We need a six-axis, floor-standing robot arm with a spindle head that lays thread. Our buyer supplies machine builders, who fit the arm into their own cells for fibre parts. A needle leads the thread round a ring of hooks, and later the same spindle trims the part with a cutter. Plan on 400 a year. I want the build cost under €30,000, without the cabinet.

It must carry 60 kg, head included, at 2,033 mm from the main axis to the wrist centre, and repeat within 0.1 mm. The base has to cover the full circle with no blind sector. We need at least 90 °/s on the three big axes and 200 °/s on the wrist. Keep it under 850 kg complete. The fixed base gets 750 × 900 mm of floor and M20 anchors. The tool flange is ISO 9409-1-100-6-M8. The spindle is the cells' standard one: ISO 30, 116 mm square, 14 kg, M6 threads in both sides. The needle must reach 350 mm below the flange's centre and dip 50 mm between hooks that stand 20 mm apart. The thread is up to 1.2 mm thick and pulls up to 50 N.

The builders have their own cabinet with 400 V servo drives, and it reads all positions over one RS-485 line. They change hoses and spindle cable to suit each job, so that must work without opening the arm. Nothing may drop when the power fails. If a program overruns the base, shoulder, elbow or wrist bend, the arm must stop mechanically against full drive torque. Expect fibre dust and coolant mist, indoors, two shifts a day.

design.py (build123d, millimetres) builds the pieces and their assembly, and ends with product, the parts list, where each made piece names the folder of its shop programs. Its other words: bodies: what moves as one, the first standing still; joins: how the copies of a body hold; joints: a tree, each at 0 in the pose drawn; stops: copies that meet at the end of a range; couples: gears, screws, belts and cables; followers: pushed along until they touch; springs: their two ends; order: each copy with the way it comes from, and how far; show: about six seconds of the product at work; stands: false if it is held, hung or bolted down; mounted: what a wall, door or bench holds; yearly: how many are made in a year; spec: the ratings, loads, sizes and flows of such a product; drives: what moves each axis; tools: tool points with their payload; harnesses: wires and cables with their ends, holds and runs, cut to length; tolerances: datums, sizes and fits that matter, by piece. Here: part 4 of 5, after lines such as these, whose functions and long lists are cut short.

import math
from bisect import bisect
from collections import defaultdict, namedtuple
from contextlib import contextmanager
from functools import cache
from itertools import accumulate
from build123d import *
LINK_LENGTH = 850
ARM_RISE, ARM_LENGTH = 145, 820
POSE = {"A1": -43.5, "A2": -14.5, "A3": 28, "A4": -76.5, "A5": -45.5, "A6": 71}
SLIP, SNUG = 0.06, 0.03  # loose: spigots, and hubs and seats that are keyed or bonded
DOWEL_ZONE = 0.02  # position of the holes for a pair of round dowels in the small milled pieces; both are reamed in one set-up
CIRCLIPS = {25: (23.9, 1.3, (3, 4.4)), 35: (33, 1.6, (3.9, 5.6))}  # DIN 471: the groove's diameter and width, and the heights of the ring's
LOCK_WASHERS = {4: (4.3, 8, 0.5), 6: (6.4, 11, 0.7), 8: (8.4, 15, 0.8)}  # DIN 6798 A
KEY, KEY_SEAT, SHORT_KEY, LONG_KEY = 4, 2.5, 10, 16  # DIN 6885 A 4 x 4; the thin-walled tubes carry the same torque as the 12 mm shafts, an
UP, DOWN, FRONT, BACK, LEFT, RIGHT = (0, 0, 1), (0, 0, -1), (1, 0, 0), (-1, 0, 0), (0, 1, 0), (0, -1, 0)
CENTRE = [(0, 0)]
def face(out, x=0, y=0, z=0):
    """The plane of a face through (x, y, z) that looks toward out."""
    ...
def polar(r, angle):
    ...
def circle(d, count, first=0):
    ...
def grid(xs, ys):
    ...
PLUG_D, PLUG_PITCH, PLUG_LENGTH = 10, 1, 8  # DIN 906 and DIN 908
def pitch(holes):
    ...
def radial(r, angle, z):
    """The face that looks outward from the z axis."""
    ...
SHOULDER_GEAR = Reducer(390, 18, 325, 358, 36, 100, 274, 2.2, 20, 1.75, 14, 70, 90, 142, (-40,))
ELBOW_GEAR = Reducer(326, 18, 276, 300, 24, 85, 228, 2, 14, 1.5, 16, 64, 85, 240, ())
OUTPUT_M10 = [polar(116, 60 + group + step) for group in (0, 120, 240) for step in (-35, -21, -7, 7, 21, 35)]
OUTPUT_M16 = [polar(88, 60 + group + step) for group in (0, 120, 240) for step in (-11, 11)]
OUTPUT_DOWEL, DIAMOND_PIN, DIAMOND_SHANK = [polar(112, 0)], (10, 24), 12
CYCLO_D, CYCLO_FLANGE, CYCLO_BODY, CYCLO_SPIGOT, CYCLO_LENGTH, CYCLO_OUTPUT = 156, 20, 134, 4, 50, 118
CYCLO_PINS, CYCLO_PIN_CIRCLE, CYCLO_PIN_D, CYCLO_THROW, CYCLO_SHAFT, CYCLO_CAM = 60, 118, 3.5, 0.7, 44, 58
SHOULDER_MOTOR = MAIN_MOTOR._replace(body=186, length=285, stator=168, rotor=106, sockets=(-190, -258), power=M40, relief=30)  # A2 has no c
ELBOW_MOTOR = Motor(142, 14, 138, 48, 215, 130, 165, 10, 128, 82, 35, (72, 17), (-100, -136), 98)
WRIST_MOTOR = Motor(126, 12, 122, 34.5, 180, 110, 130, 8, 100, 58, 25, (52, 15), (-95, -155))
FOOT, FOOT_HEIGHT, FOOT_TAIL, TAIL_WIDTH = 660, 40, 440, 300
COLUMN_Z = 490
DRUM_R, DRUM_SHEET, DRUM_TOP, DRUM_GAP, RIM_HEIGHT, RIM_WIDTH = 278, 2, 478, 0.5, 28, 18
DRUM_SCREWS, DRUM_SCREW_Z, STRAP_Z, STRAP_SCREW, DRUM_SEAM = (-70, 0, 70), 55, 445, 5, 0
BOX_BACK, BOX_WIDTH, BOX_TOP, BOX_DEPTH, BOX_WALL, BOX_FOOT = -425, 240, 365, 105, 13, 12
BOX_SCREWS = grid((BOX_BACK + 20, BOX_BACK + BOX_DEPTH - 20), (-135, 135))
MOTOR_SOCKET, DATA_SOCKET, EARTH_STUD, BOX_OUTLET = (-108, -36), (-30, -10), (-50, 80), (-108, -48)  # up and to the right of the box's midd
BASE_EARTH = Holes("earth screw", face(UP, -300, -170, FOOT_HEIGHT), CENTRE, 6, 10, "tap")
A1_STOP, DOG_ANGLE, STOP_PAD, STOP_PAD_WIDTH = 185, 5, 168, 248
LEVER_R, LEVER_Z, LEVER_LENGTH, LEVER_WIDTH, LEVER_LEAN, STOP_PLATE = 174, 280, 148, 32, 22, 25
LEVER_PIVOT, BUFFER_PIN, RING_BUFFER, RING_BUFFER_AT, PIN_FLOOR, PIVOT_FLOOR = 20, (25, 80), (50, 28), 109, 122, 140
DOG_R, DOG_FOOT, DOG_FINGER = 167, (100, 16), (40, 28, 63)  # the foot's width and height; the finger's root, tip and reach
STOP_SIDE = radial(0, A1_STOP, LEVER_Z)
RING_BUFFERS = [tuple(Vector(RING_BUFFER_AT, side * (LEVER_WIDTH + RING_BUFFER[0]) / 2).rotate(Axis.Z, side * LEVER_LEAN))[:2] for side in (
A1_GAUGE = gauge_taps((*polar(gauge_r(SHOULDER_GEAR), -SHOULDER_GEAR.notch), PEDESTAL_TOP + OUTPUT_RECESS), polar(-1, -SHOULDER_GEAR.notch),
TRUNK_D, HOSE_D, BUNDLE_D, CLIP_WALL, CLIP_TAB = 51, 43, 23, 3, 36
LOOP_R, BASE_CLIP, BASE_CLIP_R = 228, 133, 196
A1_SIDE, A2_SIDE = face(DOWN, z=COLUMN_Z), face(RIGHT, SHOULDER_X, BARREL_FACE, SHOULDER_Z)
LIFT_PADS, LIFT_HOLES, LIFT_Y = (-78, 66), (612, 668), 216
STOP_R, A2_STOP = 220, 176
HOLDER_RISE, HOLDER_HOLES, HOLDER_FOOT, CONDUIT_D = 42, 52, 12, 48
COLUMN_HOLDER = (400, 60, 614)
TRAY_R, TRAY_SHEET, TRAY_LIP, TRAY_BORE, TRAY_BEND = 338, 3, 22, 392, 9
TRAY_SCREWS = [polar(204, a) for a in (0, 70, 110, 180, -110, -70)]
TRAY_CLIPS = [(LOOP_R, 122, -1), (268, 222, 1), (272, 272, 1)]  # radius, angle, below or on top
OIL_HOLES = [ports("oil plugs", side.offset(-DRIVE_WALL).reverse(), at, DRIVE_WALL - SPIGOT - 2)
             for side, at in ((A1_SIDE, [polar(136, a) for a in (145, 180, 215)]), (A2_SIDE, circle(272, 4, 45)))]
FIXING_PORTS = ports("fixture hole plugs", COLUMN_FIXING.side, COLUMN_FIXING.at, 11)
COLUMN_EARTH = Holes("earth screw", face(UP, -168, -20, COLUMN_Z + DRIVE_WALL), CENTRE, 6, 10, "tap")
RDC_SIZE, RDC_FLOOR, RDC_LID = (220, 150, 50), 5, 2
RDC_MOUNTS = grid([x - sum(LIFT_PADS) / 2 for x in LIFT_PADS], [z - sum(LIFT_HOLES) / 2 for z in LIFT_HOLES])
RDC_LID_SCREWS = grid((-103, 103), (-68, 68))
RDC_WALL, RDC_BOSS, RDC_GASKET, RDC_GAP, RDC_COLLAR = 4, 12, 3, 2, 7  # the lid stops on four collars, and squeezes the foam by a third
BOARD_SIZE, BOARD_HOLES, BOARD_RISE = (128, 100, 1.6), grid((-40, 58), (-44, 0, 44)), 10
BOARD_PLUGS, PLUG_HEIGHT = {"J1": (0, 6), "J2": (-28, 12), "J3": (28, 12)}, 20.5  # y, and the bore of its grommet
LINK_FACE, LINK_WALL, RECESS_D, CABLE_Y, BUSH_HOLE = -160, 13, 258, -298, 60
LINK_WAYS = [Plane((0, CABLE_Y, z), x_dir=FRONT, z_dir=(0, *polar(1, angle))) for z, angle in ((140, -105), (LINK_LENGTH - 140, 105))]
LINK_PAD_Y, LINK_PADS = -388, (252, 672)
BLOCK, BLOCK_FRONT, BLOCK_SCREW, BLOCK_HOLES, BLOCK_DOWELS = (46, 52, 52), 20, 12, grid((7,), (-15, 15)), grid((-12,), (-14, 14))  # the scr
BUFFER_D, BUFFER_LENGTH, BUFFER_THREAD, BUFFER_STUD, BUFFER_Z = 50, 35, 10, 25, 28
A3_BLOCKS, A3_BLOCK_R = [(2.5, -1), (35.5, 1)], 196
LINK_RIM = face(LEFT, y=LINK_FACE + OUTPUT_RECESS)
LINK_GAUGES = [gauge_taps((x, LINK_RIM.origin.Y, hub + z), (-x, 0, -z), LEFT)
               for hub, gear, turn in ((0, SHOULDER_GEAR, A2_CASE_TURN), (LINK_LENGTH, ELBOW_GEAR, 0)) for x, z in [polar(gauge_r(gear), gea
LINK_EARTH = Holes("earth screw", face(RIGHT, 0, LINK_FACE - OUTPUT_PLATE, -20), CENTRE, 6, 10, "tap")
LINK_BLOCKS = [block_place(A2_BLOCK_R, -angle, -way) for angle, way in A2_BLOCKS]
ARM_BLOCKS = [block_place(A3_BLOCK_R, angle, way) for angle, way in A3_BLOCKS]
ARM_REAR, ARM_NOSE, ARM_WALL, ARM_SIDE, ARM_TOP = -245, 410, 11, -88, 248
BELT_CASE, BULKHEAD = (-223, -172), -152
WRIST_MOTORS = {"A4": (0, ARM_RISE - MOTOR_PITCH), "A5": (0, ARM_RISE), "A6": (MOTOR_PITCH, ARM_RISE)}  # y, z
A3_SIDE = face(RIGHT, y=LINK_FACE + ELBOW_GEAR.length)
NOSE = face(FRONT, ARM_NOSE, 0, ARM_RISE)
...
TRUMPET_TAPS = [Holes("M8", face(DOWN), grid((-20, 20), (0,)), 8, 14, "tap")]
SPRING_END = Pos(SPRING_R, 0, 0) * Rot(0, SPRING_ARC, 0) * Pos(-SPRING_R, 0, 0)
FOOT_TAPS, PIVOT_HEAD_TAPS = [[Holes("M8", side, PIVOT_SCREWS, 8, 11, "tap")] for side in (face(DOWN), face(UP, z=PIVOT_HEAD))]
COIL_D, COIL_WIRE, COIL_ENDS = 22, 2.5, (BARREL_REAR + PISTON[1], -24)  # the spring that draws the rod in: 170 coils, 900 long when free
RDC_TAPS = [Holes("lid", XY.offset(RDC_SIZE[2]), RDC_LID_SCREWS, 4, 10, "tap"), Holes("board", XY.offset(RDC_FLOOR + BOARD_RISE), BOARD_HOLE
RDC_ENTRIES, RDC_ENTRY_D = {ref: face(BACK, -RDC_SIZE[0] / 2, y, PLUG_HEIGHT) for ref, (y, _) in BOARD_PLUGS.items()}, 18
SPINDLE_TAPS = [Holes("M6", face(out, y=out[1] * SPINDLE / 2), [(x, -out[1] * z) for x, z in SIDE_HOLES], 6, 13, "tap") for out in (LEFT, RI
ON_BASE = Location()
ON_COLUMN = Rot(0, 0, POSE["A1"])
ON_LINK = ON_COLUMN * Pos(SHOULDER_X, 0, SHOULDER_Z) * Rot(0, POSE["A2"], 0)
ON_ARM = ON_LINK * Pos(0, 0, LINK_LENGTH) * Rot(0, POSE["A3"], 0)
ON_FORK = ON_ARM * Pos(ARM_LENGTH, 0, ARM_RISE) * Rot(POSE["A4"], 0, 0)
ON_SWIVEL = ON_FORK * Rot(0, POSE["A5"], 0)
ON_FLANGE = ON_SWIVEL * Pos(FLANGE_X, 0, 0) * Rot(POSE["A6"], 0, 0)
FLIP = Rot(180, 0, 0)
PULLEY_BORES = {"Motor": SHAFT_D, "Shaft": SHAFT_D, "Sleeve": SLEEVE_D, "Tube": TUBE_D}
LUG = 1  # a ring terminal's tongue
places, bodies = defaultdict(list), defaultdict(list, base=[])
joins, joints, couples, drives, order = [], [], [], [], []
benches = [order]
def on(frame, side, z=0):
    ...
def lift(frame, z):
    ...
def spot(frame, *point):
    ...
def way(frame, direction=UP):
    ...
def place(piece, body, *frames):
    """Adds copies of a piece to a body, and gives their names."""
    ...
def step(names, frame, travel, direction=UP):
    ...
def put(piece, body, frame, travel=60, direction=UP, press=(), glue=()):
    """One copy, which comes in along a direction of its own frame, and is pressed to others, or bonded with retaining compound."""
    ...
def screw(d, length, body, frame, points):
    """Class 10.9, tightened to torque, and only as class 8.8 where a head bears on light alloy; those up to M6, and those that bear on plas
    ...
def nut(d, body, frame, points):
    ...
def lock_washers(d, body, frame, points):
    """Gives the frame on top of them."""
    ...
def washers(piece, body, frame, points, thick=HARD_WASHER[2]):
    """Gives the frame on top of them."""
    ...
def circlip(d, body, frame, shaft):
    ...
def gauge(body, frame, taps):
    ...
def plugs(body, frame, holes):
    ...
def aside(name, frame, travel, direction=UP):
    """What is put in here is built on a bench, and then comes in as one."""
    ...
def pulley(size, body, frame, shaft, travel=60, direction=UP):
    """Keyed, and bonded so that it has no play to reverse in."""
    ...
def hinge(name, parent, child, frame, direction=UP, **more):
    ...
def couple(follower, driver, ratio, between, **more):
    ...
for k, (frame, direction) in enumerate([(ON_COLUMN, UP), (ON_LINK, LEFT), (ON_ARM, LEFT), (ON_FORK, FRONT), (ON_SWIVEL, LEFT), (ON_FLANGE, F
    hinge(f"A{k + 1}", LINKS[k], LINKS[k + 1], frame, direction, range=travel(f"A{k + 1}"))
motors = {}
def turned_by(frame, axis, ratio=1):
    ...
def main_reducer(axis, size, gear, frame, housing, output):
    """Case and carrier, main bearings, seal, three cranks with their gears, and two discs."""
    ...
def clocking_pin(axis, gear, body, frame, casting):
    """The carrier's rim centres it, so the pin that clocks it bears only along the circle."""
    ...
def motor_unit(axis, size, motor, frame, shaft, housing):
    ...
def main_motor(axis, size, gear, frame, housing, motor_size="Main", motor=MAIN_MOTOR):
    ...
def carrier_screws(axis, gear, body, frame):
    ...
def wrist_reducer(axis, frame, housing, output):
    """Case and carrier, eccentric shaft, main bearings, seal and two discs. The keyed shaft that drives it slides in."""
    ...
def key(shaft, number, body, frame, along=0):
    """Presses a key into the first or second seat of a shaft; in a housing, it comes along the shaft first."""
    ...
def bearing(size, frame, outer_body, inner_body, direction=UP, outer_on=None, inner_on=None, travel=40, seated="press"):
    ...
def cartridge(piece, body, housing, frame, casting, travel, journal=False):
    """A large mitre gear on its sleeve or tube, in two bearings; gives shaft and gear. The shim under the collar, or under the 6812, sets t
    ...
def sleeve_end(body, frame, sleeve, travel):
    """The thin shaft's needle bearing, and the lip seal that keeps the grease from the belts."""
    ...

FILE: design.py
def belt(piece, body, frame, follower, driver, pulleys):
    name, = place(piece, body, frame)
    benches[-1].append({"put": [name], "in_place": "threaded"})  # endless, and lifted over the flanges while it is slack
    couples.append({"follows": follower, "drive": driver, "between": pulleys, "belt": name})


def tensioner(name, side, post=0):
    """The roller of a wrist belt, above or below the line of its pulleys."""
    floor = CROSS_LINE * Pos(ROLLER_AT[0], side * ROLLER_AT[1], -BELT_FLOOR)
    if post:
        put("Tensioner post", "fork", floor * Pos(-ROLLER_THROW, 0))
    at = lift(floor, post)
    step(place("Tensioner hub", "fork", at) + place("Tensioner roller", name, at), at, 50)
    screw(6, 40 if post else 20, "fork", lift(at, HUB_SEAT), [(-ROLLER_THROW, 0)])
    hinge(name, "fork", name, at)


def buffer_stop(body, frame):
    for at in BLOCK_DOWELS:
        put("Dowel 10x24", body, frame * Pos(*at, -14), 20, press=[f"{body.capitalize()}-1"])
    put("Buffer block", body, frame)
    screw(BLOCK_SCREW, 70, body, lift(frame, BLOCK[2]), BLOCK_HOLES)
    put("Buffer", body, on(frame, BLOCK_CUTS[1].side), BUFFER_STUD + 2)


def holder(body, frame, length, piece="Conduit holder", rise=HOLDER_RISE, tilt=0):
    name = put(piece, body, frame)
    screw(8, length, body, lift(frame, HOLDER_FOOT), grid((-HOLDER_HOLES, HOLDER_HOLES), (0,)))
    return {"by": name, "at": spot(frame, 0, 0, rise), "along": way(frame * Rot(tilt, 0, -tilt), LEFT)}


def clip(bore, body, frame):
    name = put(f"Clip {bore}", body, frame)
    screw(6, 12, body, lift(frame, CLIP_WALL), CENTRE)
    return {"by": name, "at": spot(frame, -CLIP_TAB, 0, bore / 2 + CLIP_WALL + 0.5), "along": way(frame, LEFT)}


def bush(body, frame, casting, piece="Conduit bush"):
    return {"by": put(piece, body, frame, 30, press=[casting]), "at": spot(frame, 0, 0, 10), "along": way(frame)}


holds = {}

# Base and column
A1_AT, A2_AT, A3_AT = on(ON_COLUMN, A1_SIDE), on(ON_COLUMN, A2_SIDE), on(ON_ARM, A3_SIDE)
TRAY_AT, DOG_AT = lift(ON_COLUMN, COLUMN_Z), on(ON_COLUMN, radial(DOG_R, DOG_ANGLE, COLUMN_Z - SHOULDER_GEAR.thick))
with aside("base and column", ON_BASE, 150):  # built sole up in a turning stand, so that the A1 carrier's screws are driven through the open pedestal
    put("Column", "column", ON_COLUMN)
    for holes in (*OIL_HOLES, FIXING_PORTS):
        plugs("column", ON_COLUMN, holes)
    main_reducer("A1", "Shoulder", SHOULDER_GEAR, A1_AT, "column", "base")
    holds["under barrel"] = holder("column", on(ON_COLUMN, face(DOWN, *COLUMN_HOLDER)), 20)
    with aside("tray", TRAY_AT, 150, DOWN):
        put("Cable tray", "column", TRAY_AT)
        for name, (r, angle, side) in zip(("under tray", "tray rear", "tray side"), TRAY_CLIPS):
            at = TRAY_AT * Rot(0, 0, angle) * Pos(r + CLIP_TAB, 0) * (Pos() if side > 0 else FLIP * Pos(0, 0, TRAY_SHEET))
            holds[name] = clip(HOSE_D if side > 0 else TRUNK_D, "column", at)
            nut(6, "column", lock_washers(6, "column", lift(at, -TRAY_SHEET) * FLIP, CENTRE), CENTRE)
    screw(6, 12, "column", lift(A1_AT, TRAY_SHEET), TRAY_SCREWS)
    DOG = put("Stop dog", "column", DOG_AT, 100, BACK)
    screw(10, 50, "column", on(DOG_AT, DOG_CUTS[0].side, -DOG_FOOT[1]) * Rot(0, 180, 0), DOG_CUTS[0].at)
    with aside("base frame", ON_BASE, 150, DOWN):
        put("Base frame", "base", ON_BASE)
        clocking_pin("A1", SHOULDER_GEAR, "base", A1_AT, "Base frame-1")
        gauge("base", ON_BASE, A1_GAUGE)
        holds["base"] = clip(TRUNK_D, "base", Rot(0, 0, BASE_CLIP) * Pos(BASE_CLIP_R, 0, FOOT_HEIGHT) * Rot(0, 0, 180))
    carrier_screws("A1", SHOULDER_GEAR, "base", A1_AT)
LEVER_AT = on(ON_BASE, STOP_SIDE, LEVER_R)
RINGS = [put("Ring buffer", "base", LEVER_AT * Pos(*at, -2), 40, press=[put("Buffer pin", "base", LEVER_AT * Pos(*at, PIN_FLOOR - LEVER_R), 70, glue=["Base frame-1"])]) for at in RING_BUFFERS]
LEVER = put("Trailing stop", "trailing stop", LEVER_AT * Rot(0, 0, -LEVER_LEAN), 40)
put("Stop pivot", "base", LEVER_AT, 100, glue=["Base frame-1"])
hinge("trailing stop", "base", "trailing stop", LEVER_AT, range=[0, 2 * LEVER_LEAN])
stops = [{"joint": "trailing stop", "at": at, "between": [LEVER, buffer]} for at, buffer in zip((0, 2 * LEVER_LEAN), RINGS)]
followers = [{"joint": "trailing stop", "between": [LEVER, DOG], "pushed": True}]
COLUMN_LUG_AT = lock_washers(6, "column", on(ON_COLUMN, COLUMN_EARTH.side), CENTRE)
main_motor("A1", "Shoulder", SHOULDER_GEAR, A1_AT, "column")
main_reducer("A2", "Shoulder", SHOULDER_GEAR, A2_AT, "column", "link arm")
put("Long stop pin", "column", A2_AT * Pos(*polar(STOP_R, A2_STOP)), 130, press=["Column-1"])
main_motor("A2", "Shoulder", SHOULDER_GEAR, A2_AT, "column", "Shoulder", SHOULDER_MOTOR)
RDC_AT = on(ON_COLUMN, face(LEFT, sum(LIFT_PADS) / 2, LIFT_Y, sum(LIFT_HOLES) / 2))
BOARD_AT = lift(RDC_AT, RDC_FLOOR + BOARD_RISE)
put("Converter box", "column", RDC_AT)
screw(6, 16, "column", lift(RDC_AT, RDC_FLOOR), RDC_MOUNTS)
put("Converter board", "column", BOARD_AT, 80)
screw(3, 8, "column", lift(BOARD_AT, BOARD_SIZE[2]), BOARD_HOLES)
for ref, entry in RDC_ENTRIES.items():
    at = on(RDC_AT, entry)
    holds[f"{ref} grommet"] = {"by": put(f"Grommet {BOARD_PLUGS[ref][1]}", "column", at, 12, press=["Converter box-1"]), "at": spot(at, 0, 0, -2), "along": way(at)}

# Link arm and arm
with aside("link arm", A2_AT, 120):
    put("Link arm", "link arm", ON_LINK)
    for axis, gear, at in (("A2", SHOULDER_GEAR, A2_AT), ("A3", ELBOW_GEAR, A3_AT)):
        clocking_pin(axis, gear, "link arm", at, "Link arm-1")
    for at in LINK_BLOCKS:
        buffer_stop("link arm", on(ON_LINK, LINK_RIM) * at)
    put("Short stop pin", "link arm", on(ON_LINK, LINK_RIM) * Pos(0, A3_BLOCK_R - LINK_LENGTH), press=["Link arm-1"])
    for taps in LINK_GAUGES:
        gauge("link arm", ON_LINK, taps)
carrier_screws("A2", SHOULDER_GEAR, "link arm", A2_AT)
LINK_LUG_AT = lock_washers(6, "link arm", on(ON_LINK, LINK_EARTH.side), CENTRE)
for name, side in zip(("link low", "link high"), LINK_WAYS):
    holds[name] = bush("link arm", on(ON_LINK, side, -10), "Link arm-1")
A4_AT = on(ON_ARM, face(FRONT, ARM_LENGTH + A4_FACE, 0, ARM_RISE))
ARM_LINE = lift(turned_by(A4_AT, "A4", 1 - CYCLO_PINS), -ARM_LENGTH - A4_FACE)
with aside("arm", A3_AT, 120, DOWN):
    put("Arm", "arm", ON_ARM)
    plugs("arm", ON_ARM, A3_PORTS[1])
    main_reducer("A3", "Elbow", ELBOW_GEAR, A3_AT, "arm", "link arm")
    for at in ARM_BLOCKS:
        buffer_stop("arm", on(ON_ARM, face(RIGHT, y=ARM_SIDE)) * at)
    for name, out in (("arm right", RIGHT), ("arm left", LEFT)):
        holds[name] = bush("arm", on(ON_ARM, face(out, ARM_CABLE[0], 0, ARM_CABLE[1]), 70), "Arm-1")
carrier_screws("A3", ELBOW_GEAR, "link arm", A3_AT)
holds["arm clip"] = clip(HOSE_D, "arm", on(ON_ARM, CLIP_PAD) * Rot(0, 0, 115))
main_motor("A3", "Elbow", ELBOW_GEAR, A3_AT, "arm", "Elbow", ELBOW_MOTOR)

# A4 and the fork
_, TUBE_RING = bearing("6007", lift(ARM_LINE, BELT_CASE[1] + 1), "arm", "A4 input", DOWN, "Arm-1", travel=110)
screw(5, 10, "arm", washers("Large washer", "arm", on(ON_ARM, TUBE_BEARING), KEEPERS, 1), KEEPERS)
with aside("outer tube", ARM_LINE, 680):  # pressed in until its circlip meets the bearing, whose inner ring is backed up through the motor's opening
    put("Outer tube", "A4 input", ARM_LINE, press=[TUBE_RING])
    circlip(TUBE_D, "A4 input", lift(ARM_LINE, *SHAFTS["Outer tube"].grooves), "Outer tube-1")
with aside("wrist housing", A4_AT, 120):
    put("Wrist housing", "arm", on(ON_ARM, NOSE))
    put("Tube seal", "arm", on(ON_ARM, NOSE, WRIST_WEB - 8), 90, press=["Wrist housing-1"])
    gauge("arm", on(ON_ARM, NOSE), A4_GAUGE)
screw(8, 35, "arm", washers("Hard washer M8", "arm", on(ON_ARM, NOSE, WRIST_WEB), NOSE_SCREWS), NOSE_SCREWS)
key("Outer tube-1", 1, "A4 input", ARM_LINE, 60)
wrist_reducer("A4", A4_AT, "arm", "fork")
HALF_TOOTH = {gear: Rot(0, 0, 180 / gear.teeth) for gear in (LARGE_MITRE, SMALL_MITRE)}
REAR_LINE, CROSS_LINE = on(ON_FORK, face(BACK, CROSS_X)), on(ON_FORK, face(RIGHT, CROSS_X))
CROSS_SLEEVE, CROSS_SHAFT = CROSS_LINE * HALF_TOOTH[LARGE_MITRE], CROSS_LINE * FLIP * HALF_TOOTH[SMALL_MITRE]
with aside("fork", A4_AT, 800):
    put("Fork", "fork", ON_FORK)
    MIDDLE_TUBE, TUBE_GEAR = cartridge("Middle tube", "middle tube", "fork", REAR_LINE, "Fork-1", 80)
screw(8, 40, "fork", washers("Hard washer M8", "fork", on(ON_FORK, face(FRONT, GEAR_ROOM_END)), FORK_SCREWS), FORK_SCREWS)
with aside("inner shaft", A4_AT, 1200):
    put("Inner shaft", "A5 rotor", REAR_LINE)
    key("Inner shaft-1", 0, "A5 rotor", REAR_LINE)
    put("Small mitre gear", "A5 rotor", REAR_LINE, 30, DOWN, glue=["Inner shaft-1"])
    put("Pinion shim", "A5 rotor", lift(REAR_LINE, SMALL_MITRE.back), 840)
    joins.append([bearing("6801", lift(REAR_LINE, SMALL_SEAT), "middle tube", "A5 rotor", UP, MIDDLE_TUBE, travel=840)[1], "Inner shaft-1", "glue"])
SLEEVE, SLEEVE_GEAR = cartridge("Gear sleeve", "cross sleeve", "fork", CROSS_SLEEVE, "Fork-1", 80)
sleeve_end("cross sleeve", CROSS_SLEEVE, SLEEVE, 20)
with aside("cross shaft", CROSS_SHAFT, 220):
    put("Cross shaft", "cross shaft", CROSS_SHAFT)
    key("Cross shaft-1", 0, "cross shaft", CROSS_SHAFT)
    put("Small mitre gear", "cross shaft", CROSS_SHAFT, 40, glue=["Cross shaft-1"])
    put("Pinion shim", "cross shaft", lift(CROSS_SHAFT, SMALL_MITRE.back), 30)
    for z in (0, 8):
        bearing("6001", lift(CROSS_SHAFT, SMALL_SEAT + z), "fork", "cross shaft", outer_on="Bearing cap-1", seated="glue")
    put("Large washer", "cross shaft", lift(CROSS_SHAFT, SMALL_SEAT + 16), 10)
    screw(5, 10, "cross shaft", lift(CROSS_SHAFT, SMALL_SEAT + 17), CENTRE)
    put("Bearing cap", "fork", CROSS_LINE * FLIP)
screw(5, 14, "fork", on(ON_FORK, CAP_SIDE, 5), CAP_SCREWS)
# The wrist's gear rooms and reducers are packed with grease; the three main reducers run in oil
ROOM_AT = on(ON_FORK, face(FRONT, WINDOW_X))
put("Gear room gasket", "fork", ROOM_AT, 240)
washers("Washer M5", "fork", ROOM_AT, ROOM_LID_SCREWS)
order.append({"put": place("Gear room lid", "fork", lift(ROOM_AT, ROOM_GAP)), "path": [[10 * v for v in way(ROOM_AT)], [160 * v for v in way(ROOM_AT, LEFT)]]})
screw(5, 16, "fork", lift(ROOM_AT, ROOM_GAP + ROOM_LID[2]), ROOM_LID_SCREWS)
for at in A5_BUFFERS:
    put("Dome buffer", "fork", ROOM_AT * Pos(*at, ROOM_GAP + DOME_SEAT), 30)
for at in FORK_PLUGS:
    put("Sealing ring", "fork", ON_FORK * Pos(*at, FORK_TOP), 15)
    put("Collar plug", "fork", ON_FORK * Pos(*at, FORK_TOP + 1), 15)

# Swivel housing with A5 and A6
A5_AT, A6_AT = on(ON_SWIVEL, A5_SIDE), on(ON_SWIVEL, A6_SIDE)
A6_LINE = lift(turned_by(A6_AT, "A6", 1 - CYCLO_PINS), -A6_FACE)
PIVOT_SLEEVE = turned_by(on(ON_SWIVEL, face(RIGHT)), "A6", CYCLO_PINS - 1) * HALF_TOOTH[LARGE_MITRE]
PIVOT_SHAFT = lift(turned_by(A5_AT, "A5", 1 - CYCLO_PINS), -A5_FACE) * FLIP
with aside("swivel", ON_FORK, 220, FRONT):
    put("Swivel housing", "swivel", ON_SWIVEL)
    wrist_reducer("A5", A5_AT, "swivel", "fork")
    _, A6_GEAR = cartridge("Gear sleeve", "A6 input", "swivel", A6_LINE, "Swivel housing-1", 100)
    wrist_reducer("A6", A6_AT, "swivel", "flange")
    put("End cap", "flange", lift(A6_AT, CYCLO_LENGTH - 8), 20, press=[bodies["flange"][0]])
    gauge("swivel", ON_SWIVEL, A6_GAUGE)
gauge("fork", ON_FORK, A5_GAUGE)
put("Centring plug", "fork", on(ON_FORK, CHEEK_SIDE), 40, press=["Fork-1"])
screw(8, 30, "fork", washers("Hard washer M8", "fork", on(ON_FORK, CHEEK_SIDE), CHEEK_SCREWS), CHEEK_SCREWS)
JOURNAL_SLEEVE, JOURNAL_GEAR = cartridge("Gear sleeve", "pivot sleeve", "swivel", PIVOT_SLEEVE, "Swivel housing-1", 80, journal=True)
with aside("pivot shaft", PIVOT_SHAFT, 200):
    put("Pivot shaft", "A5 input", PIVOT_SHAFT)
    key("Pivot shaft-1", 0, "A5 input", PIVOT_SHAFT)
screw(4, 20, "A5 input", lift(PIVOT_SHAFT, -A5_FACE - 40) * FLIP, CENTRE)
plugs("fork", on(ON_FORK, CHEEK_SIDE), CENTRING_PORT)
sleeve_end("pivot sleeve", PIVOT_SLEEVE, JOURNAL_SLEEVE, 40)
for name, parent, at in (("middle tube", "fork", REAR_LINE), ("A5 rotor", "fork", REAR_LINE), ("cross sleeve", "fork", CROSS_LINE), ("cross shaft", "fork", CROSS_SHAFT), ("pivot sleeve", "swivel", PIVOT_SLEEVE)):
    hinge(name, parent, name, at)
couple("pivot sleeve", "A6 input", -1, [JOURNAL_GEAR, A6_GEAR])
belt("Wrist belt", "fork", lift(CROSS_LINE, CARTRIDGE_OUT), "cross sleeve", "pivot sleeve",
     [pulley("Sleeve", body, lift(at, CARTRIDGE_OUT), sleeve) for body, at, sleeve in (("cross sleeve", CROSS_SLEEVE, SLEEVE), ("pivot sleeve", PIVOT_SLEEVE, JOURNAL_SLEEVE))])
tensioner("A6 roller", 1)
couple("middle tube", "cross sleeve", -1, [TUBE_GEAR, SLEEVE_GEAR])
key("Cross shaft-1", 1, "cross shaft", CROSS_SHAFT)
key("Pivot shaft-1", 1, "A5 input", PIVOT_SHAFT)
belt("Wrist belt", "fork", lift(CROSS_LINE, OUTER_PULLEY + PULLEY_WIDTH + 1) * FLIP, "cross shaft", "A5 input",
     [pulley("Shaft", body, lift(at, OUTER_PULLEY), shaft) for body, at, shaft in (("cross shaft", CROSS_SHAFT * FLIP, "Cross shaft-1"), ("A5 input", PIVOT_SHAFT, "Pivot shaft-1"))])
tensioner("A5 roller", -1, PULLEY_WIDTH + 1)
couple("A5 rotor", "cross shaft", -1, ["Small mitre gear-1", "Small mitre gear-2"])
put("Belt cover", "fork", on(ON_FORK, BELT_SIDE))
screw(5, 30, "fork", on(ON_FORK, BELT_SIDE, COVER_SEAT), COVER_SCREWS)
FLANGE_AT = on(ON_FLANGE, face(FRONT))
with aside("tool flange", FLANGE_AT, 60):
    put("Tool flange", "flange", FLANGE_AT)
    put("Dowel 8x20", "flange", FLANGE_AT * Pos(*FLANGE_PIN[0], -10), 20, press=["Tool flange-1"])
screw(8, 20, "flange", lift(FLANGE_AT, -8.5), FLANGE_SCREWS)

# Belts and motors at the arm's rear
key("Outer tube-1", 0, "A4 input", ARM_LINE, -120)
pulley("Tube", "A4 input", lift(ARM_LINE, A4_PULLEY_X) * FLIP, "Outer tube-1", 130)
bearing("6905", lift(ARM_LINE, A4_PULLEY_X - PULLEY_WIDTH), "A4 input", "middle tube", DOWN, "Tube pulley-1", MIDDLE_TUBE, 110, "glue")
key(MIDDLE_TUBE, 1, "middle tube", REAR_LINE, 90)
TUBE_PULLEYS = {"A4": "Tube pulley-1", "A6": pulley("Sleeve", "middle tube", lift(REAR_LINE, CROSS_AT - A6_PULLEY_X), MIDDLE_TUBE, 100)}
# The 6801 at its pinion locates the inner shaft, whose other end slides in its motor
for axis, stub, x, tube, toward in (("A4", "Long motor stub", A4_PULLEY_X, "A4 input", 90), ("A6", "Short motor stub", A6_PULLEY_X, "middle tube", 180), ("A5", None, 0, None, 0)):
    at = on(ON_ARM, face(FRONT, ARM_REAR, *WRIST_MOTORS[axis]))
    if stub:
        belt("Motor belt", "arm", lift(at, x - ARM_REAR) * Rot(0, 0, toward) * FLIP, f"{axis} rotor", tube, [f"Motor pulley-{len(places['Motor pulley']) + 1}", TUBE_PULLEYS[axis]])
        with aside(f"{axis} motor", at, 100, DOWN):
            rotor = motor_unit(axis, "Wrist", WRIST_MOTOR, at, at, "arm")
            with aside(f"{axis} stub", at, 50):
                put(stub, f"{axis} rotor", at, glue=[rotor])
                for number in (0, 1):
                    key(f"{stub}-1", number, f"{axis} rotor", at)
            pulley("Motor", f"{axis} rotor", lift(at, x - ARM_REAR) * FLIP, f"{stub}-1", 30, DOWN)
        hinge(f"{axis} rotor", "arm", f"{axis} rotor", at)
    else:
        key("Inner shaft-1", 1, "A5 rotor", REAR_LINE)
        motor_unit(axis, "Wrist", WRIST_MOTOR, at, lift(REAR_LINE, CROSS_AT - ARM_REAR) * FLIP, "arm")
    corners = circle(WRIST_MOTOR.bolt_circle, 4, 45)
    screw(8, 25, "arm", washers("Washer M8", "arm", lift(at, -WRIST_MOTOR.plate) * FLIP, corners), corners)
ARM_LUG_AT = lock_washers(6, "arm", on(ON_ARM, ARM_EARTH.side), CENTRE)
put("Side cap", "arm", on(ON_ARM, face(RIGHT, SIDE_CAP[0], -80, SIDE_CAP[1])), 20, press=["Arm-1"])

# Head
with aside("adapter", FLANGE_AT, 60):
    put("Adapter", "flange", FLANGE_AT)
    for at in HEAD_DOWELS:
        put("Dowel 8x20", "flange", FLANGE_AT * Pos(*at, ADAPTER_THICK - 10), 20, press=["Adapter-1"])
screw(8, 20, "flange", lift(FLANGE_AT, ADAPTER_THICK - SUNK_M8), FLANGE_TAPS)
SPINDLE_AT = ON_FLANGE * Pos(SPINDLE_X, 0, 0)
SIDE_PLATES = [on(SPINDLE_AT, face(RIGHT), SPINDLE / 2), on(SPINDLE_AT, face(LEFT, z=2 * PLATE_MIDDLE), SPINDLE / 2)]
with aside("head frame", FLANGE_AT, 40):
    put("Back plate", "flange", lift(FLANGE_AT, ADAPTER_THICK))
    for piece, at in zip(("Side plate", "Holder plate"), SIDE_PLATES):
        put(piece, "flange", at, 20, FRONT)
    screw(6, 30, "flange", lift(FLANGE_AT, ADAPTER_THICK) * Rot(0, 180, 0), BACK_PLATE_HOLES)
screw(8, 20, "flange", lift(FLANGE_AT, ADAPTER_THICK + BACK_PLATE - SUNK_M8), ADAPTER_TAPS)
put("Spindle", "flange", SPINDLE_AT, 150, FRONT)
for at in SIDE_PLATES:
    screw(6, 16, "flange", lift(at, HEAD_PLATE - 6.5), SIDE_HOLES)
put("Tool holder", "flange", SPINDLE_AT, 60, DOWN, ["Spindle-1"])  # the spindle's drawbar pulls it into the taper
put("Needle shank", "flange", SPINDLE_AT, 40, DOWN, ["Tool holder-1"])
put("Thread needle", "flange", SPINDLE_AT, 40, DOWN, glue=["Needle shank-1"])
put("Eyelet", "flange", lift(SPINDLE_AT, NEEDLE_TIP - 0.5), 10, DOWN, glue=["Thread needle-1"])
put("Eyelet", "flange", on(SPINDLE_AT, face(FRONT, 1, 0, GUIDE_Z)), 30, glue=["Needle shank-1"])
put("Thread guide", "flange", SPINDLE_AT * Pos(1 + EYELET, 0, GUIDE_Z), 35, FRONT, glue=["Needle shank-1"])

# Dress pack
LOW_PAD_AT, HIGH_PAD_AT = [on(ON_LINK, face(RIGHT, 0, LINK_PAD_Y, z)) for z in LINK_PADS]
holds["outer low"], holds["outer high"] = holder("link arm", LOW_PAD_AT, 25), holder("link arm", HIGH_PAD_AT, 25, "Ball holder", tilt=BALL_TILT)
BRACKET_AT = on(ON_ARM, face(RIGHT, *BRACKET_PAD)) * Rot(0, 0, 180)
BRACKET_LEG_AT = BRACKET_AT * Pos(BRACKET_FOOT, 0) * Rot(0, 0, 180) * flange_place(SIDE_BRACKET, SIDE_BRACKET.flanges[0]).inverse()
BRACKET_TIP_AT = BRACKET_LEG_AT * flange_place(SIDE_BRACKET, SIDE_BRACKET.flanges[1]) * Pos(BRACKET_HOLDER, 0) * Rot(0, 0, 90)
with aside("side bracket", BRACKET_AT, 30):
    put("Side bracket", "arm", BRACKET_LEG_AT)
    holds["bracket"] = holder("arm", lift(BRACKET_TIP_AT, BRACKET_SHEET), 25)
    nut(8, "arm", BRACKET_TIP_AT * FLIP, grid((-HOLDER_HOLES, HOLDER_HOLES), (0,)))
screw(8, 16, "arm", lift(BRACKET_AT, BRACKET_SHEET), BRACKET_HOLES)
holds["head"] = holder("flange", on(SPINDLE_AT, face(LEFT, HEAD_HOLDER[0], SPINDLE / 2 + HEAD_PLATE, HEAD_HOLDER[1])) * Rot(0, 0, 90 - BELL_TURN), 20, "Bell holder", BELL_RISE)
DECK_AT = lift(ON_ARM, DECK)
FOOT_AT, VALVE_AT, PIVOT_AT = DECK_AT * Pos(*RETRACTOR_AT), DECK_AT * Pos(*VALVES_AT, VALVES[2]) * Rot(0, 0, -90), DECK_AT * Pos(*MAST_PIVOT)
BARREL_AT, MAST_AT = lift(FOOT_AT, RETRACTOR_RISE) * Rot(0, 0, RETRACTOR_ANGLE), lift(PIVOT_AT, PIVOT_FOOT[1] + PIVOT_HEAD) * Rot(0, 0, TRUMPET_ANGLE + 90)

BAND_AT = BARREL_AT * Pos(RETRACTOR_REACH, 0) * Rot(0, 0, BAND_TURN)
FITTINGS = [on(VALVE_AT, face(LEFT, x, VALVES[1] / 2, z)) for z, x in grid((VALVE_HEIGHT / 2, -VALVES[2] / 2), VALVE_PLACES)]
with aside("load plate", DECK_AT, 60):
    put("Load plate", "arm", lift(ON_ARM, ARM_TOP))
    step([*place("Retractor foot", "arm", FOOT_AT), *place("Retractor barrel", "retractor", BARREL_AT), *place("Retractor cap", "retractor", BARREL_AT),
          *place("Retractor spring", "retractor", on(BARREL_AT, face(FRONT, COIL_ENDS[0]))),
          *place("Retractor rod", "retractor rod", BARREL_AT), *place("Conduit band", "retractor rod", BAND_AT)], DECK_AT, 60)
    screw(8, 20, "arm", on(FOOT_AT, FOOT_TAPS[0].side, DECK_SHEET), PIVOT_SCREWS)
screw(8, 25, "arm", DECK_AT, LOAD_PADS[2:])
step([*place("Valve block", "arm", lift(VALVE_AT, -VALVES[2])), *[name for piece in ("Valve", "Valve coil") for name in place(piece, "arm", *[VALVE_AT * Pos(x, 0) for x in VALVE_PLACES])],
      *place("Fitting", "arm", *FITTINGS)], DECK_AT, 60)
screw(5, 25, "arm", VALVE_AT, VALVE_HOLES)
holds["deck"] = clip(BUNDLE_D, "arm", DECK_AT * Pos(*DECK_CLIP) * Rot(0, 0, -90))
with aside("mast plate", DECK_AT, 60):
    put("Mast plate", "arm", lift(ON_ARM, ARM_TOP))
    step([*place("Pivot foot", "arm", PIVOT_AT), *place("Pivot head", "trumpet", lift(MAST_AT, -PIVOT_HEAD))], DECK_AT, 60)
    screw(8, 20, "arm", on(PIVOT_AT, FOOT_TAPS[0].side, DECK_SHEET), PIVOT_SCREWS)
screw(8, 25, "arm", DECK_AT, LOAD_PADS[:2])
holds["mast"] = clip(BUNDLE_D, "arm", DECK_AT * Pos(*MAST_CLIP) * Rot(0, 0, -90))
put("Mast", "trumpet", MAST_AT)
screw(8, 16, "trumpet", lock_washers(8, "trumpet", lift(MAST_AT, MAST_SHEET), PIVOT_SCREWS), PIVOT_SCREWS)
TRUMPET_AT = MAST_AT * flange_place(MAST, MAST.flanges[0]) * Pos(MAST_HOLDER, 0, MAST_SHEET)
holds["trumpet"] = {"by": put("Trumpet holder", "trumpet", TRUMPET_AT, 120, FRONT), "at": spot(TRUMPET_AT, 0, 25, TRUMPET_RISE), "along": way(TRUMPET_AT, LEFT)}
screw(8, 16, "trumpet", lift(TRUMPET_AT * FLIP, MAST_SHEET), TRUMPET_TAPS[0].at)
SPRING_AT = on(TRUMPET_AT, face(RIGHT, z=TRUMPET_RISE)) * Rot(0, 0, -90 - SPRING_ROLL)
put("Return spring", "hose spring", SPRING_AT, 60, press=["Trumpet holder-1"])
PROTECTOR_AT = SPRING_AT * SPRING_END
holds["protector"] = {"by": put("Protector", "hose spring", PROTECTOR_AT, 30, press=["Return spring-1"]), "at": spot(PROTECTOR_AT, 0, 0, 20), "along": way(PROTECTOR_AT)}
# The conduit slides in the band. The retractor draws the band back, and so keeps the conduit's reserve in a bow across the arm. As the wrist winds the conduit up, its pull
# swings retractor and trumpet toward the arm's line and draws the rod out; they also hang in line when the arm is folded back over the link arm.
# They go wherever the conduit leads them, and only their end positions are listed
IN_LINE = {"retractor": -RETRACTOR_ANGLE, "hose spring": SPRING_LIFT, "trumpet": TRUMPET_SWING}
hinge("retractor", "arm", "retractor", FOOT_AT, range=[-RETRACTOR_ANGLE, 0], holds_by="load")
hinge("trumpet", "arm", "trumpet", PIVOT_AT, range=[0, TRUMPET_SWING], holds_by="load", after={"retractor": -RETRACTOR_ANGLE, "hose spring": SPRING_LIFT})
hinge("hose spring", "trumpet", "hose spring", lift(TRUMPET_AT, TRUMPET_RISE), range=[0, SPRING_LIFT], flexes="Return spring-1")
joints.append({"name": "retractor rod", "type": "slide", "on": "retractor", "moves": "retractor rod", "at": spot(BARREL_AT), "axis": way(BARREL_AT, FRONT), "range": [0, RETRACTOR_STROKE],
               "holds_by": "load", "after": IN_LINE})
springs = [{"copy": "Retractor spring-1", "from": ["retractor rod", spot(BARREL_AT, COIL_ENDS[0], 0, 0)], "to": ["retractor", spot(BARREL_AT, COIL_ENDS[1], 0, 0)]}]
joints[2]["after"] = IN_LINE
# The reserve is one turn round the straightened wrist each way. So A4 and A6 each run from end to end, but not both the same way: the controller limits their sum.
joints[3]["after"] = {**IN_LINE, "A5": -POSE["A5"]}
joints[5]["after"] = {**joints[3]["after"], "A4": POSE["A6"] - POSE["A4"]}

# Connector box. The cable set is wired to its plate on the bench, and its conduit slides in the outlet's bush, so that the plate can be drawn back.
BOX_AT = Plane((BOX_BACK, 0, (FOOT_HEIGHT + BOX_TOP) / 2), x_dir=UP, z_dir=FRONT).location
PLATE_AT = lift(BOX_AT, -BOX_GAP - BOX_SHEET)
MOTOR_SOCKET_AT, DATA_SOCKET_AT, EARTH_STUD_AT = [PLATE_AT * Pos(*p) * FLIP for p in (MOTOR_SOCKET, DATA_SOCKET, EARTH_STUD)]
put("Connector box", "base", BOX_AT, 150, DOWN)
screw(8, 25, "base", lock_washers(8, "base", Pos(0, 0, FOOT_HEIGHT + BOX_FOOT), BOX_SCREWS), BOX_SCREWS)
holds["box"] = bush("base", BOX_AT * Pos(*BOX_OUTLET, BOX_DEPTH + 5) * FLIP, "Connector box-1", "Trunk bush")
put("Connector gasket", "base", lift(BOX_AT, -BOX_GAP), 30, DOWN)
with aside("connector plate", ON_BASE, 150, BACK):
    put("Connector plate", "base", PLATE_AT)
    put("Motor socket", "base", MOTOR_SOCKET_AT)
    screw(4, 12, "base", lift(MOTOR_SOCKET_AT, 4), MOTOR_SOCKET_HOLES)
    nut(4, "base", lock_washers(4, "base", PLATE_AT * Pos(*MOTOR_SOCKET, BOX_SHEET), MOTOR_SOCKET_HOLES), MOTOR_SOCKET_HOLES)
    put("Data socket", "base", DATA_SOCKET_AT)
    nut(20, "base", lift(PLATE_AT, BOX_SHEET), [DATA_SOCKET])
    EARTH_LUG_AT = lock_washers(8, "base", PLATE_AT * Pos(*EARTH_STUD, BOX_SHEET), CENTRE)
    EARTH_SCREW, = screw(8, 30, "base", lift(EARTH_LUG_AT, LUG), CENTRE)
    STUD_NUT_AT = lock_washers(8, "base", EARTH_STUD_AT, CENTRE)
    nut(8, "base", STUD_NUT_AT, CENTRE)
screw(5, 14, "base", PLATE_AT * FLIP, PLATE_SCREWS)
STRAP_LUG_AT, BASE_LUG_AT = lift(STUD_NUT_AT, NUT[8][1]), lock_washers(6, "base", on(ON_BASE, BASE_EARTH.side), CENTRE)

# Screws and covers that close over the cables
nut(8, "base", lift(STRAP_LUG_AT, LUG), CENTRE)  # outside, where it also takes the bonding conductor from the cabinet
for body, at in (("base", BASE_LUG_AT), ("link arm", LINK_LUG_AT)):
    screw(6, 10, body, lift(at, LUG), CENTRE)
for body, at in (("column", COLUMN_LUG_AT), ("arm", ARM_LUG_AT)):
    order.append({"put": place("Screw M6x10", body, lift(at, LUG)), "path": [[200 * v for v in way(at)], [500 * v for v in way(at, BACK)]]})
put("Converter gasket", "column", lift(RDC_AT, RDC_SIZE[2] - RDC_GAP))
put("Converter lid", "column", lift(RDC_AT, RDC_SIZE[2]))
screw(4, 10, "column", lift(RDC_AT, RDC_SIZE[2] + RDC_LID), RDC_LID_SCREWS)
for piece, middle in zip(("Rear drum", "Front drum"), DRUM_ANGLES[::-1]):
    with aside(piece.lower(), Rot(0, 0, middle), 300, FRONT):
        put("Drum liner", "base", Rot(0, 0, middle), 300, BACK, glue=[put(piece, "base", Rot(0, 0, middle))])
    for seam in (DRUM_SEAM, DRUM_SEAM + 180) * (piece == "Rear drum"):
        put("Drum strap", "base", Rot(0, 0, seam) * Pos(0, 0, STRAP_Z), 15, BACK)
    for angle, z in DRUM_HOLES:
        screw(6, 8 if z == STRAP_Z else 12, "base", lock_washers(6, "base", radial(DRUM_R + DRUM_SHEET, middle + angle, z).location, CENTRE), CENTRE)


# ---- What each piece is
ORANGE, BLACK, GREY = "#d9590f paint", "#1b1b1d paint", "#85878a paint"
IRON, ALLOY, PLATE, STEEL, SHEET = "cast iron", "aluminium A356", "aluminium 6061-T6", "alloy steel 42CrMo4", "steel DC01"  # link arm, arm, fork and swivel housing are A356-T6
SHAFT_STEEL, WEAR_PLATE = "hardened shaft steel", "wear steel 450 HB"
MADE = {
    "Base frame": (IRON, BLACK), "Front drum": (SHEET, BLACK), "Rear drum": (SHEET, BLACK), "Drum strap": ("mild steel S235", "zinc steel"), "Connector box": (ALLOY, BLACK),
    "Column": (IRON, ORANGE), "Cable tray": ("aluminium 5052-H32", ORANGE), "Converter board": ("FR4", "green plastic"), "Converter lid": ("aluminium 5052-H32", BLACK),
    "Link arm": (ALLOY, ORANGE), "Arm": (ALLOY, ORANGE), "Buffer block": ("steel C45", ORANGE), "Long stop pin": (STEEL, "blackened steel"),
    "Wrist housing": (PLATE, ORANGE), "Fork": (ALLOY, ORANGE), "Belt cover": (ALLOY, ORANGE), "Gear room lid": (ALLOY, ORANGE), "Swivel housing": (ALLOY, ORANGE),
    "Bearing cartridge": (STEEL, "bright steel"), "Bearing cap": (PLATE, ORANGE), "Centring plug": (STEEL, ORANGE), "Tool flange": (STEEL, "blackened steel"),
    **{name: (STEEL if shaft.bore else SHAFT_STEEL, "bright steel") for name, shaft in SHAFTS.items()},
    "Adapter": (PLATE, "#3a3b3a paint"), "Back plate": (PLATE, "#3a3b3a paint"), "Side plate": (PLATE, GREY), "Holder plate": (PLATE, GREY), "Thread needle": ("stainless steel 303", "stainless steel"),
    "Thread guide": ("stainless spring steel 301", "#23364f paint"), "Load plate": (PLATE, BLACK), "Side bracket": ("mild steel S235", "zinc steel"), "Mast": ("mild steel S235", BLACK),
    "Mast plate": (PLATE, BLACK), "Drum liner": ("PET", "black plastic"), "Short stop pin": (STEEL, "blackened steel"), "Tensioner post": (STEEL, "blackened steel"),
    "Gear room gasket": ("foam", "black rubber"), "Converter gasket": ("foam", "black rubber"),  # closed-cell NBR
    "Connector plate": (SHEET, "zinc steel"), "Connector gasket": ("rubber NBR", "black rubber"), "Pressure ring": (WEAR_PLATE, ORANGE), "Needle shank": ("stainless steel 303", "stainless steel"),
    "Trailing stop": (WEAR_PLATE, "blackened steel"), "Stop dog": (WEAR_PLATE, "blackened steel"), "Stop pivot": (STEEL, "blackened steel"), "Reducer sleeve": (PLATE, ORANGE)}
pieces = {name: {"folder": name.lower().replace(" ", "_"), "material": material, "finish": finish} for name, (material, finish) in MADE.items()}
tolerances = {name: {"features": [{"at": spot(f.side.location, *p, -f.depth / 2), "size": "H7", "position": DOWEL_ZONE} for f in cuts if f.name.endswith("dowels") for p in f.at]}
              for name, cuts in (("Buffer block", BLOCK_CUTS), ("Adapter", ADAPTER_CUTS), ("Back plate", BACK_PLATE_CUTS))}


def threads(features):
    return [{"male": False, "d": f.d, "pitch": pitch(f), "from": spot(f.side.location, *p, 0), "to": spot(f.side.location, *p, -f.depth)} for f in features for p in f.at]


def stud(d, lead, length):
    return [{"male": True, "d": d, "pitch": lead, "from": [0, 0, 0], "to": [0, 0, -length]}]


def unit(sold_as, parts):
    """The parts of one bought unit: (material, finish, grams) and their threads."""
    for name, (material, finish, grams, *tapped) in parts.items():
        pieces[name] = {"bought": sold_as, "material": material, "finish": finish, "grams": grams, **({"threads": tapped[0]} if any(tapped) else {})}


HARD, FKM, NYLON = ("bearing steel 100Cr6", "bright steel"), ("rubber FKM", "#5a3a2a rubber"), ("PA6", "black plastic")
for size, gear, grams in (("Shoulder", SHOULDER_GEAR, (23500, 23000, 1400, 1000, 1050, 6500, 550)), ("Elbow", ELBOW_GEAR, (12500, 17000, 1150, 800, 600, 2700, 550))):
    unit(f"two-stage cycloidal reducer, flange {gear.flange}, {reduction(gear):.0f} to 1", {
        f"{size} reducer case": (STEEL, ORANGE, grams[0], threads(drains(gear))), f"{size} reducer carrier": (STEEL, "blackened steel", grams[1], threads(carrier_taps(gear))), f"{size} main bearing": (*HARD, grams[2]),
        f"{size} output seal": (*FKM, 60), **{f"{size} {part}": (*HARD, g) for part, g in zip(("crank", "crank gear", "cycloid disc"), grams[3:])},
        f"{size} input pinion": (*HARD, grams[6], threads([pinion_tap(gear)]))})
unit(f"hollow-shaft cycloidal reducer, flange {CYCLO_D}, {CYCLO_PINS - 1} to 1", {
    "Wrist reducer case": (STEEL, ORANGE, 1550), "Wrist reducer carrier": (STEEL, "blackened steel", 2250, threads(CYCLO_CARRIER_TAPS)), "Wrist main bearing": (*HARD, 150),
    "Wrist output seal": (*FKM, 15), "Wrist cycloid disc": (*HARD, 450), "A4 eccentric shaft": (*HARD, 380), "A5 eccentric shaft": (*HARD, 650), "A6 eccentric shaft": (*HARD, 850)})
for size, name, grams in (("Main", "AC servo motor 400 V 9 kW 20 N m 4300 rpm 16 A with 24 V brake and resolver", (6500, 8000, 5200, 290, 1500, 250, 70)),
                          ("Shoulder", "AC servo motor 400 V 12 kW 33 N m 3500 rpm 21 A with 24 V brake 32 N m and resolver", (6700, 10200, 7500, 290, 1550, 260, 70, 280)),
                          ("Elbow", "AC servo motor 400 V 7.3 kW 20 N m 3500 rpm 16 A with 24 V brake and resolver", (3400, 4400, 5100, 290, 900, 250, 70)),
                          ("Wrist", "AC servo motor 400 V 2.4 kW 7 N m 3300 rpm 5 A with 24 V brake, resolver and slotted flange", (2300, 2600, 1600, 130, 550, 160, 70))):
    looks = [("housing", "aluminium", BLACK), ("stator", "electrical steel", "copper"), ("rotor", "steel", "bright steel"), ("bearing", *HARD), ("brake", "steel", "zinc steel"), ("resolver", "steel", "brass"),
             ("socket", "zinc", "nickel"), ("power socket", "zinc", "nickel")]
    unit(name, {f"{size} motor {part}": (material, finish, g) for (part, material, finish), g in zip(looks, grams)})
for size, grams in (("6001", 22), ("16005", 58), ("6801", 6), ("6905", 42), ("6007", 155), ("6812", 105)):
    unit(f"BEARING {size}" if size == "6001" else f"sealed ball bearing {size}" + " C4" * (size == "16005"),
         {f"Bearing {size} outer ring": (*HARD, round(0.7 * grams)), f"Bearing {size} inner ring": (*HARD, round(0.3 * grams))})
unit(f"eccentric tension roller {ROLLER_D} x 17 on sealed ball bearings, for M6", {"Tensioner hub": ("steel", "zinc steel", 52), "Tensioner roller": ("steel", "bright steel", 45)})
unit(f"spring retractor for conduit NW 36, stroke {RETRACTOR_STROKE}, 40 to 130 N, with swivel foot and conduit band", {
    "Retractor foot": ("steel", "zinc steel", 200, threads(FOOT_TAPS)), "Retractor barrel": ("aluminium", "aluminium", 750), "Retractor cap": (*NYLON, 18),
    "Retractor spring": ("spring steel", "bright steel", 405), "Retractor rod": ("steel", "chrome", 920), "Conduit band": ("rubber EPDM", "black rubber", 50)})
unit("swivel foot for conduit holders, with stops, tapped M8", {"Pivot foot": ("steel", "blackened steel", 200, threads(FOOT_TAPS)), "Pivot head": ("steel", "blackened steel", 230, threads(PIVOT_HEAD_TAPS))})
unit("valve terminal, four 5/2 valves, 24 V, with push-in fittings", {
    "Valve block": ("aluminium", "aluminium", 280), "Valve": ("aluminium", "#dfe3e6 paint", 40), "Valve coil": ("PA6", "#2f62b0 plastic", 18), "Fitting": ("brass", "nickel", 12)})

for name, sold_as, *entry in (
        ("Needle bearing", "drawn cup needle bearing HK1210, 12 x 16 x 10", *HARD, 5),
        ("Pinion seal", "rotary shaft seal 45 x 62 x 8, FKM", *FKM, 18), ("Tube seal", "rotary shaft seal 35 x 52 x 7, FKM", *FKM, 12),
        ("Sleeve seal", "rotary shaft seal for needle bearings, G 12 x 16 x 3, FKM", *FKM, 0.6), ("End cap", "end cap seal 44 x 7, rubber-covered steel", "rubber NBR", "black rubber", 14),
        ("Large mitre gear", "hardened and lapped mitre gear, module 2, 28 teeth, finish-bored 25 with 4 mm keyway", "case-hardening steel 16MnCr5", "grey steel", 140),
        ("Small mitre gear", "hardened and lapped mitre gear, module 1.5, 24 teeth, bore 12 with keyway", "case-hardening steel 16MnCr5", "grey steel", 45),
        *[(f"{kind} pulley", f"steel timing pulley HTD 5M, 40 teeth, 15 mm belt, {'no' if kind == 'Motor' else 'two'} flanges, finish-bored {bore} with 4 mm keyway, tapped M4",
           "steel C45", "blackened steel", g, threads([pulley_tap(bore)])) for (kind, bore), g in zip(PULLEY_BORES.items(), (410, 425, 370, 300))],
        ("Steady bush", "oil-impregnated sintered bronze bush 12 x 15 x 16", "sintered bronze", "bronze", 7),
        ("Laminated shim", "peelable laminated shim ring 60 x 65 x 1", "steel", "bright steel", 3.7), ("Pinion shim", "peelable laminated shim ring 12 x 14.8 x 0.5", "steel", "bright steel", 0.2),
        *[(f"Circlip {d}", f"shaft circlip DIN 471 {d} x {width - 0.1:.1f}, groove {floor} x {width}", "spring steel", "blackened steel", g) for (d, (floor, width, _)), g in zip(CIRCLIPS.items(), (1.8, 4))],
        ("Eyelet", "polished ceramic thread eyelet 4 x 1.6 x 4", "ceramic", "white plastic", 0.15),
        ("Shim ring", "shim ring 25 x 35 x 1, steel, DIN 988", "steel", "bright steel", 3.7),
        ("Hard washer M8", "hardened small washer ISO 7092 M8, 300 HV", "steel C45", "blackened steel", 1.5), ("Large washer", "large washer ISO7093 M5, 15 x 1", "mild steel", "zinc steel", 1.2),
        ("Wrist belt", "timing belt HTD 5M, 15 wide, endless, 710 long", "rubber", "black rubber", 36), ("Motor belt", "timing belt HTD 5M, 15 wide, endless, 480 long", "rubber", "black rubber", 25),
        *[(f"Key 4x4x{length}", f"parallel key DIN 6885 A 4 x 4 x {length}", "steel C45", "bright steel", round(0.115 * length, 1)) for length in (SHORT_KEY, LONG_KEY)],
        ("Buffer", "polyurethane stop buffer 50 x 35, stud M10 x 25", "TPU", "#3c3c3e rubber", 135, stud(BUFFER_THREAD, 1.5, BUFFER_STUD)),
        ("Dome buffer", "domed polyurethane stop buffer 20 x 15, stud M6 x 6", "TPU", "#3c3c3e rubber", 8, stud(6, 1, ROOM_LID[2])),
        ("Ring buffer", "polyurethane buffer sleeve 50 x 25 x 28", "TPU", "#3c3c3e rubber", 50), ("Buffer pin", f"hardened dowel pin ISO 8734 {BUFFER_PIN[0]} x {BUFFER_PIN[1]}", *HARD, 308),
        ("Diamond pin", f"hardened diamond locating pin 10 x 24, shank m6, head ground to {DIAMOND_PIN[0] - SLIP:g}", *HARD, 12),
        ("Taper plug", "pipe plug DIN 906, M10 x 1, coated with sealant", "mild steel S235", "blackened steel", 3.9, stud(PLUG_D, PLUG_PITCH, PLUG_LENGTH)),
        ("Collar plug", "screw plug DIN908 M10x1, steel, hexagon socket 5", "mild steel S235", "zinc steel", 7.3, stud(PLUG_D, PLUG_PITCH, PLUG_LENGTH)),
        ("Sealing ring", "flat sealing ring DIN 7603 10 x 14 x 1, copper, for M10", "copper, annealed", "copper", 0.64),
        *[(f"Lock washer M{d}", f"serrated lock washer DIN 6798 A, M{d}", "spring steel", "zinc steel", round(d ** 3 / 800, 2)) for d in LOCK_WASHERS],
        ("Side cap", "sealing cap 44", "rubber NBR", "black rubber", 12), ("Zeroing gauge", "mastering gauge, guide for a 4 mm probe", "steel", "zinc steel", 55),
        *[(f"Clip {bore}", f"P-clip {bore}", *NYLON, bore // 3) for bore in (TRUNK_D, HOSE_D, BUNDLE_D)],
        *[(f"{kind} bush", f"split conduit grommet {BUSH_HOLE} x {bore}", "rubber EPDM", "black rubber", g) for kind, bore, g in (("Conduit", HOSE_D, 35), ("Trunk", TRUNK_D, 28))],
        *[(f"Grommet {bore}", f"slit strain-relief grommet 18 x {bore}", "rubber EPDM", "black rubber", 3.5) for bore in (6, 12)],
        ("Conduit holder", "hinged conduit holder NW 36", *NYLON, 190), ("Ball holder", "hinged conduit holder NW 36 with clamped ball insert", *NYLON, 210),
        ("Bell holder", "hinged conduit holder NW 36 with bell mouth", *NYLON, 310),
        ("Trumpet holder", "conduit holder NW 36 with trumpet and brass inserts", *NYLON, 620, threads(TRUMPET_TAPS)),
        ("Return spring", "conduit return spring NW 36, 4 x 67 x 580", "stainless spring steel 301", "#b9b3a4 paint", 1500),
        ("Protector", "conduit protector NW 36", "PA6", "#2a3fa8 plastic", 180),
        ("Motor socket", "modular heavy-duty bulkhead socket 24 B, 500 V, 9 pins of 40 A, 24 of 16 A, earth frame with leading PE contacts", "aluminium", "#8b8e90 paint", 380),
        ("Data socket", "M23 panel socket, 12 pins, thread M20 x 1.5", "brass", "nickel", 60, stud(20, 1.5, 10)),
        ("Nut M20", "lock nut M20 x 1.5", "brass", "nickel", 6, [{"male": False, "d": 20, "pitch": 1.5, "from": [0, 0, 0], "to": [0, 0, 4]}]),
        ("Converter box", "die-cast enclosure 220 x 150 x 50", "aluminium", BLACK, 950, threads(RDC_TAPS)),
        ("Spindle", "electric spindle ISO 30, 400 V 5 kW 11 A, water-cooled", "aluminium", "#26262a paint", 14000, threads(SPINDLE_TAPS)),
        ("Tool holder", "shrink-fit tool holder ISO 30, bore 16", "steel", "bright steel", 450)):
    unit(sold_as, {name: entry})
for name in ("Wrist belt", "Motor belt"):
    pieces[name]["flexible"] = True
for kind, standard in (("Screw", "ISO4762"), ("Nut", "ISO4032"), ("Dowel", "ISO2338"), ("Set screw", "ISO4026"), ("Washer", "ISO7089"), ("O-ring", "ORING")):
    pieces.update({name: {"bought": name.replace(kind, standard), "finish": "black rubber" if kind == "O-ring" else "blackened steel"} for name in places if name.startswith(kind) and name not in pieces})
for name in ("Screw M5x16", "Screw M5x50", "Screw M10x35", "Screw M10x40", "Screw M10x45", "Screw M16x50"):  # painted over with the castings
    pieces[name]["finish"] = "#b8460c paint"

# The controller limits each motor's current to the axis's peak torque, which the stops are built for, and its continuous current to what its cable carries.
# Rated torque is the motor's at that continuous current, times the ratio, less 15 to 27% of losses. The A6 motor turns with A4 as well as with A5
for axis, rated, peak, speed, coupled in (("A1", 2970, 7800, 128, None), ("A2", 4800, 7800, 102, None), ("A3", 2360, 5600, 128, None),
                                          ("A4", 330, 700, 260, None), ("A5", 320, 700, 245, "A4"), ("A6", 300, 700, 322, "A5")):
    drives.append({"joint": axis, "by": [motors[axis]["stator"], motors[axis]["rotor"]], "rated": rated, "peak": peak, "speed": speed, "brake": True, **({"with": coupled} if coupled else {})})


# ---- Electrics
# The controller stands in a cabinet of its own, with the servo inverters, brake outputs and the stop circuit, which cuts the inverters and drops the brakes.
#   400 V three-phase, from six inverters: motor socket -> motor cables -> A1 and A3 (limited to 14 A each, 4 mm2) and A2 (limited to 18 A, 6 mm2), on the 40 A pins, and A4 to A6 (5 A each, 0.75 mm2)
#   24 V for the brakes, from the brake outputs: motor socket -> two cores of each motor cable -> six holding brakes, 1 A each
#   24 V 0.3 A and RS-485: data socket -> data cable -> J1 of the converter board, whose two step-down converters make 12 V for the excitation and 3.3 V
#   Resolvers and winding thermistors: resolver cables -> J2 (A1 to A3) and J3 (A4 to A6)
#   Earth: from the motor socket's earth frame, a core in each motor cable, and wires of their own to the stud on the connector plate, the column, the link arm and the arm;
#   a strap from the stud to the base frame; serrated washers under the screws of box and drums; a core in the spindle's cable
#   The cabinet fuses every supply, and the board has a 750 mA fuse of its own
#   Dress pack, from the cell: spindle 400 V 11 A from its own inverter, coolant there and back, air and 24 V 0.3 A for the valves
#   Air: one valve frees the tool and, through the spindle's port block, blows the taper clean; one turns the sealing air on; two are spare
DATA_NETS = ["+24V", "GND", "BUS_A", "BUS_B"]
CORE_COLOURS = ["white", "brown", "green", "yellow", "grey", "pink", "blue", "red"]  # DIN 47100
MOTOR_CORES = [("U", "black"), ("V", "brown"), ("PE", "green-yellow"), ("BRAKE+", "red"), ("BRAKE-", "blue"), ("W", "grey")]
MOTOR_CABLES = {"A1": ("6x4", 12.5, 14), "A2": ("6x6", 14.5, 18), "A3": ("6x4", 12.5, 14), **dict.fromkeys(WRIST_MOTORS, ("6x0.75", 8, 5))}  # cores, diameter, continuous amps


def resolver_nets(axis):
    return [f"SIN{axis}", "MID", f"COS{axis}", "MID", "EXC_P", "EXC_N", f"TEMP{axis}", "GND"]


def end(copy, by, frame, out=UP, **more):
    return {"on": copy, "by": by, "at": spot(frame), "out": way(frame, out), "row": way(frame, LEFT if out != LEFT else FRONT), **more}


def breakout(frame, at, along):
    return {"at": spot(frame, *at), "along": way(frame, along)}


def run(start, length, finish, frame=None, *points, cover=None):
    return {"via": [start, length, *[spot(frame, *p) for p in points], finish], **({"cover": cover} if cover else {})}


SOCKET_PINS = {**{str(k + 1): (x, y) for k, (y, x) in enumerate(grid(range(-36, 37, 8), (-7, 0, 7)))}, **{f"PE{k + 1}": p for k, p in enumerate(grid((-14, 14), range(-32, 33, 16)))}}
ends = {"X30": end("Motor socket-1", "screw", lift(MOTOR_SOCKET_AT, -14), DOWN, amps=40,  # crimp contacts, and only those in use are placed
                   pins={pin: spot(MOTOR_SOCKET_AT, *p, -14) for pin, p in SOCKET_PINS.items()}),
        "X31": end("Data socket-1", "solder", lift(DATA_SOCKET_AT, -10), DOWN, pitch=3),
        "earth": end(EARTH_SCREW, "ring M8", EARTH_LUG_AT, RIGHT, row=way(BOX_AT)), "link earth": end("Link arm-1", "ring M6", LINK_LUG_AT, LEFT, row=way(LINK_LUG_AT)),
        "column earth": end("Column-1", "ring M6", COLUMN_LUG_AT, LEFT, row=way(COLUMN_LUG_AT)), "arm earth": end("Arm-1", "ring M6", ARM_LUG_AT, RIGHT, row=way(ARM_LUG_AT)),
        **{ref: {"board": "Converter board-1", "ref": ref, "fitted_in_place": True, "keyed": "each lead reaches only the socket behind its grommet"} for ref in BOARD_PLUGS}}
cable_set = [{"kind": "4x0.25 screened robot cable", "from": "X31", "to": "J1", "cores": [[net, str(k + 1), str(k + 1), CORE_COLOURS[k], 0.3] for k, net in enumerate(DATA_NETS)]}]
for n, axis in enumerate(POSE):
    for kind, pins, (socket, at, size) in zip(("power", "resolver"), (6, 12), motors[axis]["sockets"]):
        ends[f"{axis} {kind}"] = end(socket, f"M{size.thread} {pins}", at * Pos(size.mouth, 0, size.rise), FRONT, keyed="marked with its axis, and cut to reach no other motor")
    kind, d, amps = MOTOR_CABLES[axis]
    pins = {"U": 3 * n + 1, "V": 3 * n + 2, "W": 3 * n + 3, "BRAKE+": 19 + 2 * n, "BRAKE-": 20 + 2 * n, "PE": f"PE{n + 1}"}
    cable_set += [{"kind": f"{kind} screened robot cable 600 V", "d": d, "from": "X30", "to": f"{axis} power",
                   "cores": [["PE" if core == "PE" else f"{axis} {core}", str(pins[core]), str(k + 1), colour + " 0.75 mm2" * ("BRAKE" in core), amps if core in "UVW" else int(core != "PE")]
                             for k, (core, colour) in enumerate(MOTOR_CORES)]},
                  {"kind": "8x0.14 screened robot cable", "from": f"J{2 + n // 3}", "to": f"{axis} resolver",
                   "cores": [[net, str(8 * (n % 3) + k + 1), str(k + 1), CORE_COLOURS[k], 0.05] for k, net in enumerate(resolver_nets(n + 1))]}]

# The cable set rolls in a loop between pedestal and drum, runs up inside the link arm and crosses the arm
TRUNK, HOSE, LOOP_BEND = "conduit 38", "conduit 32", 0
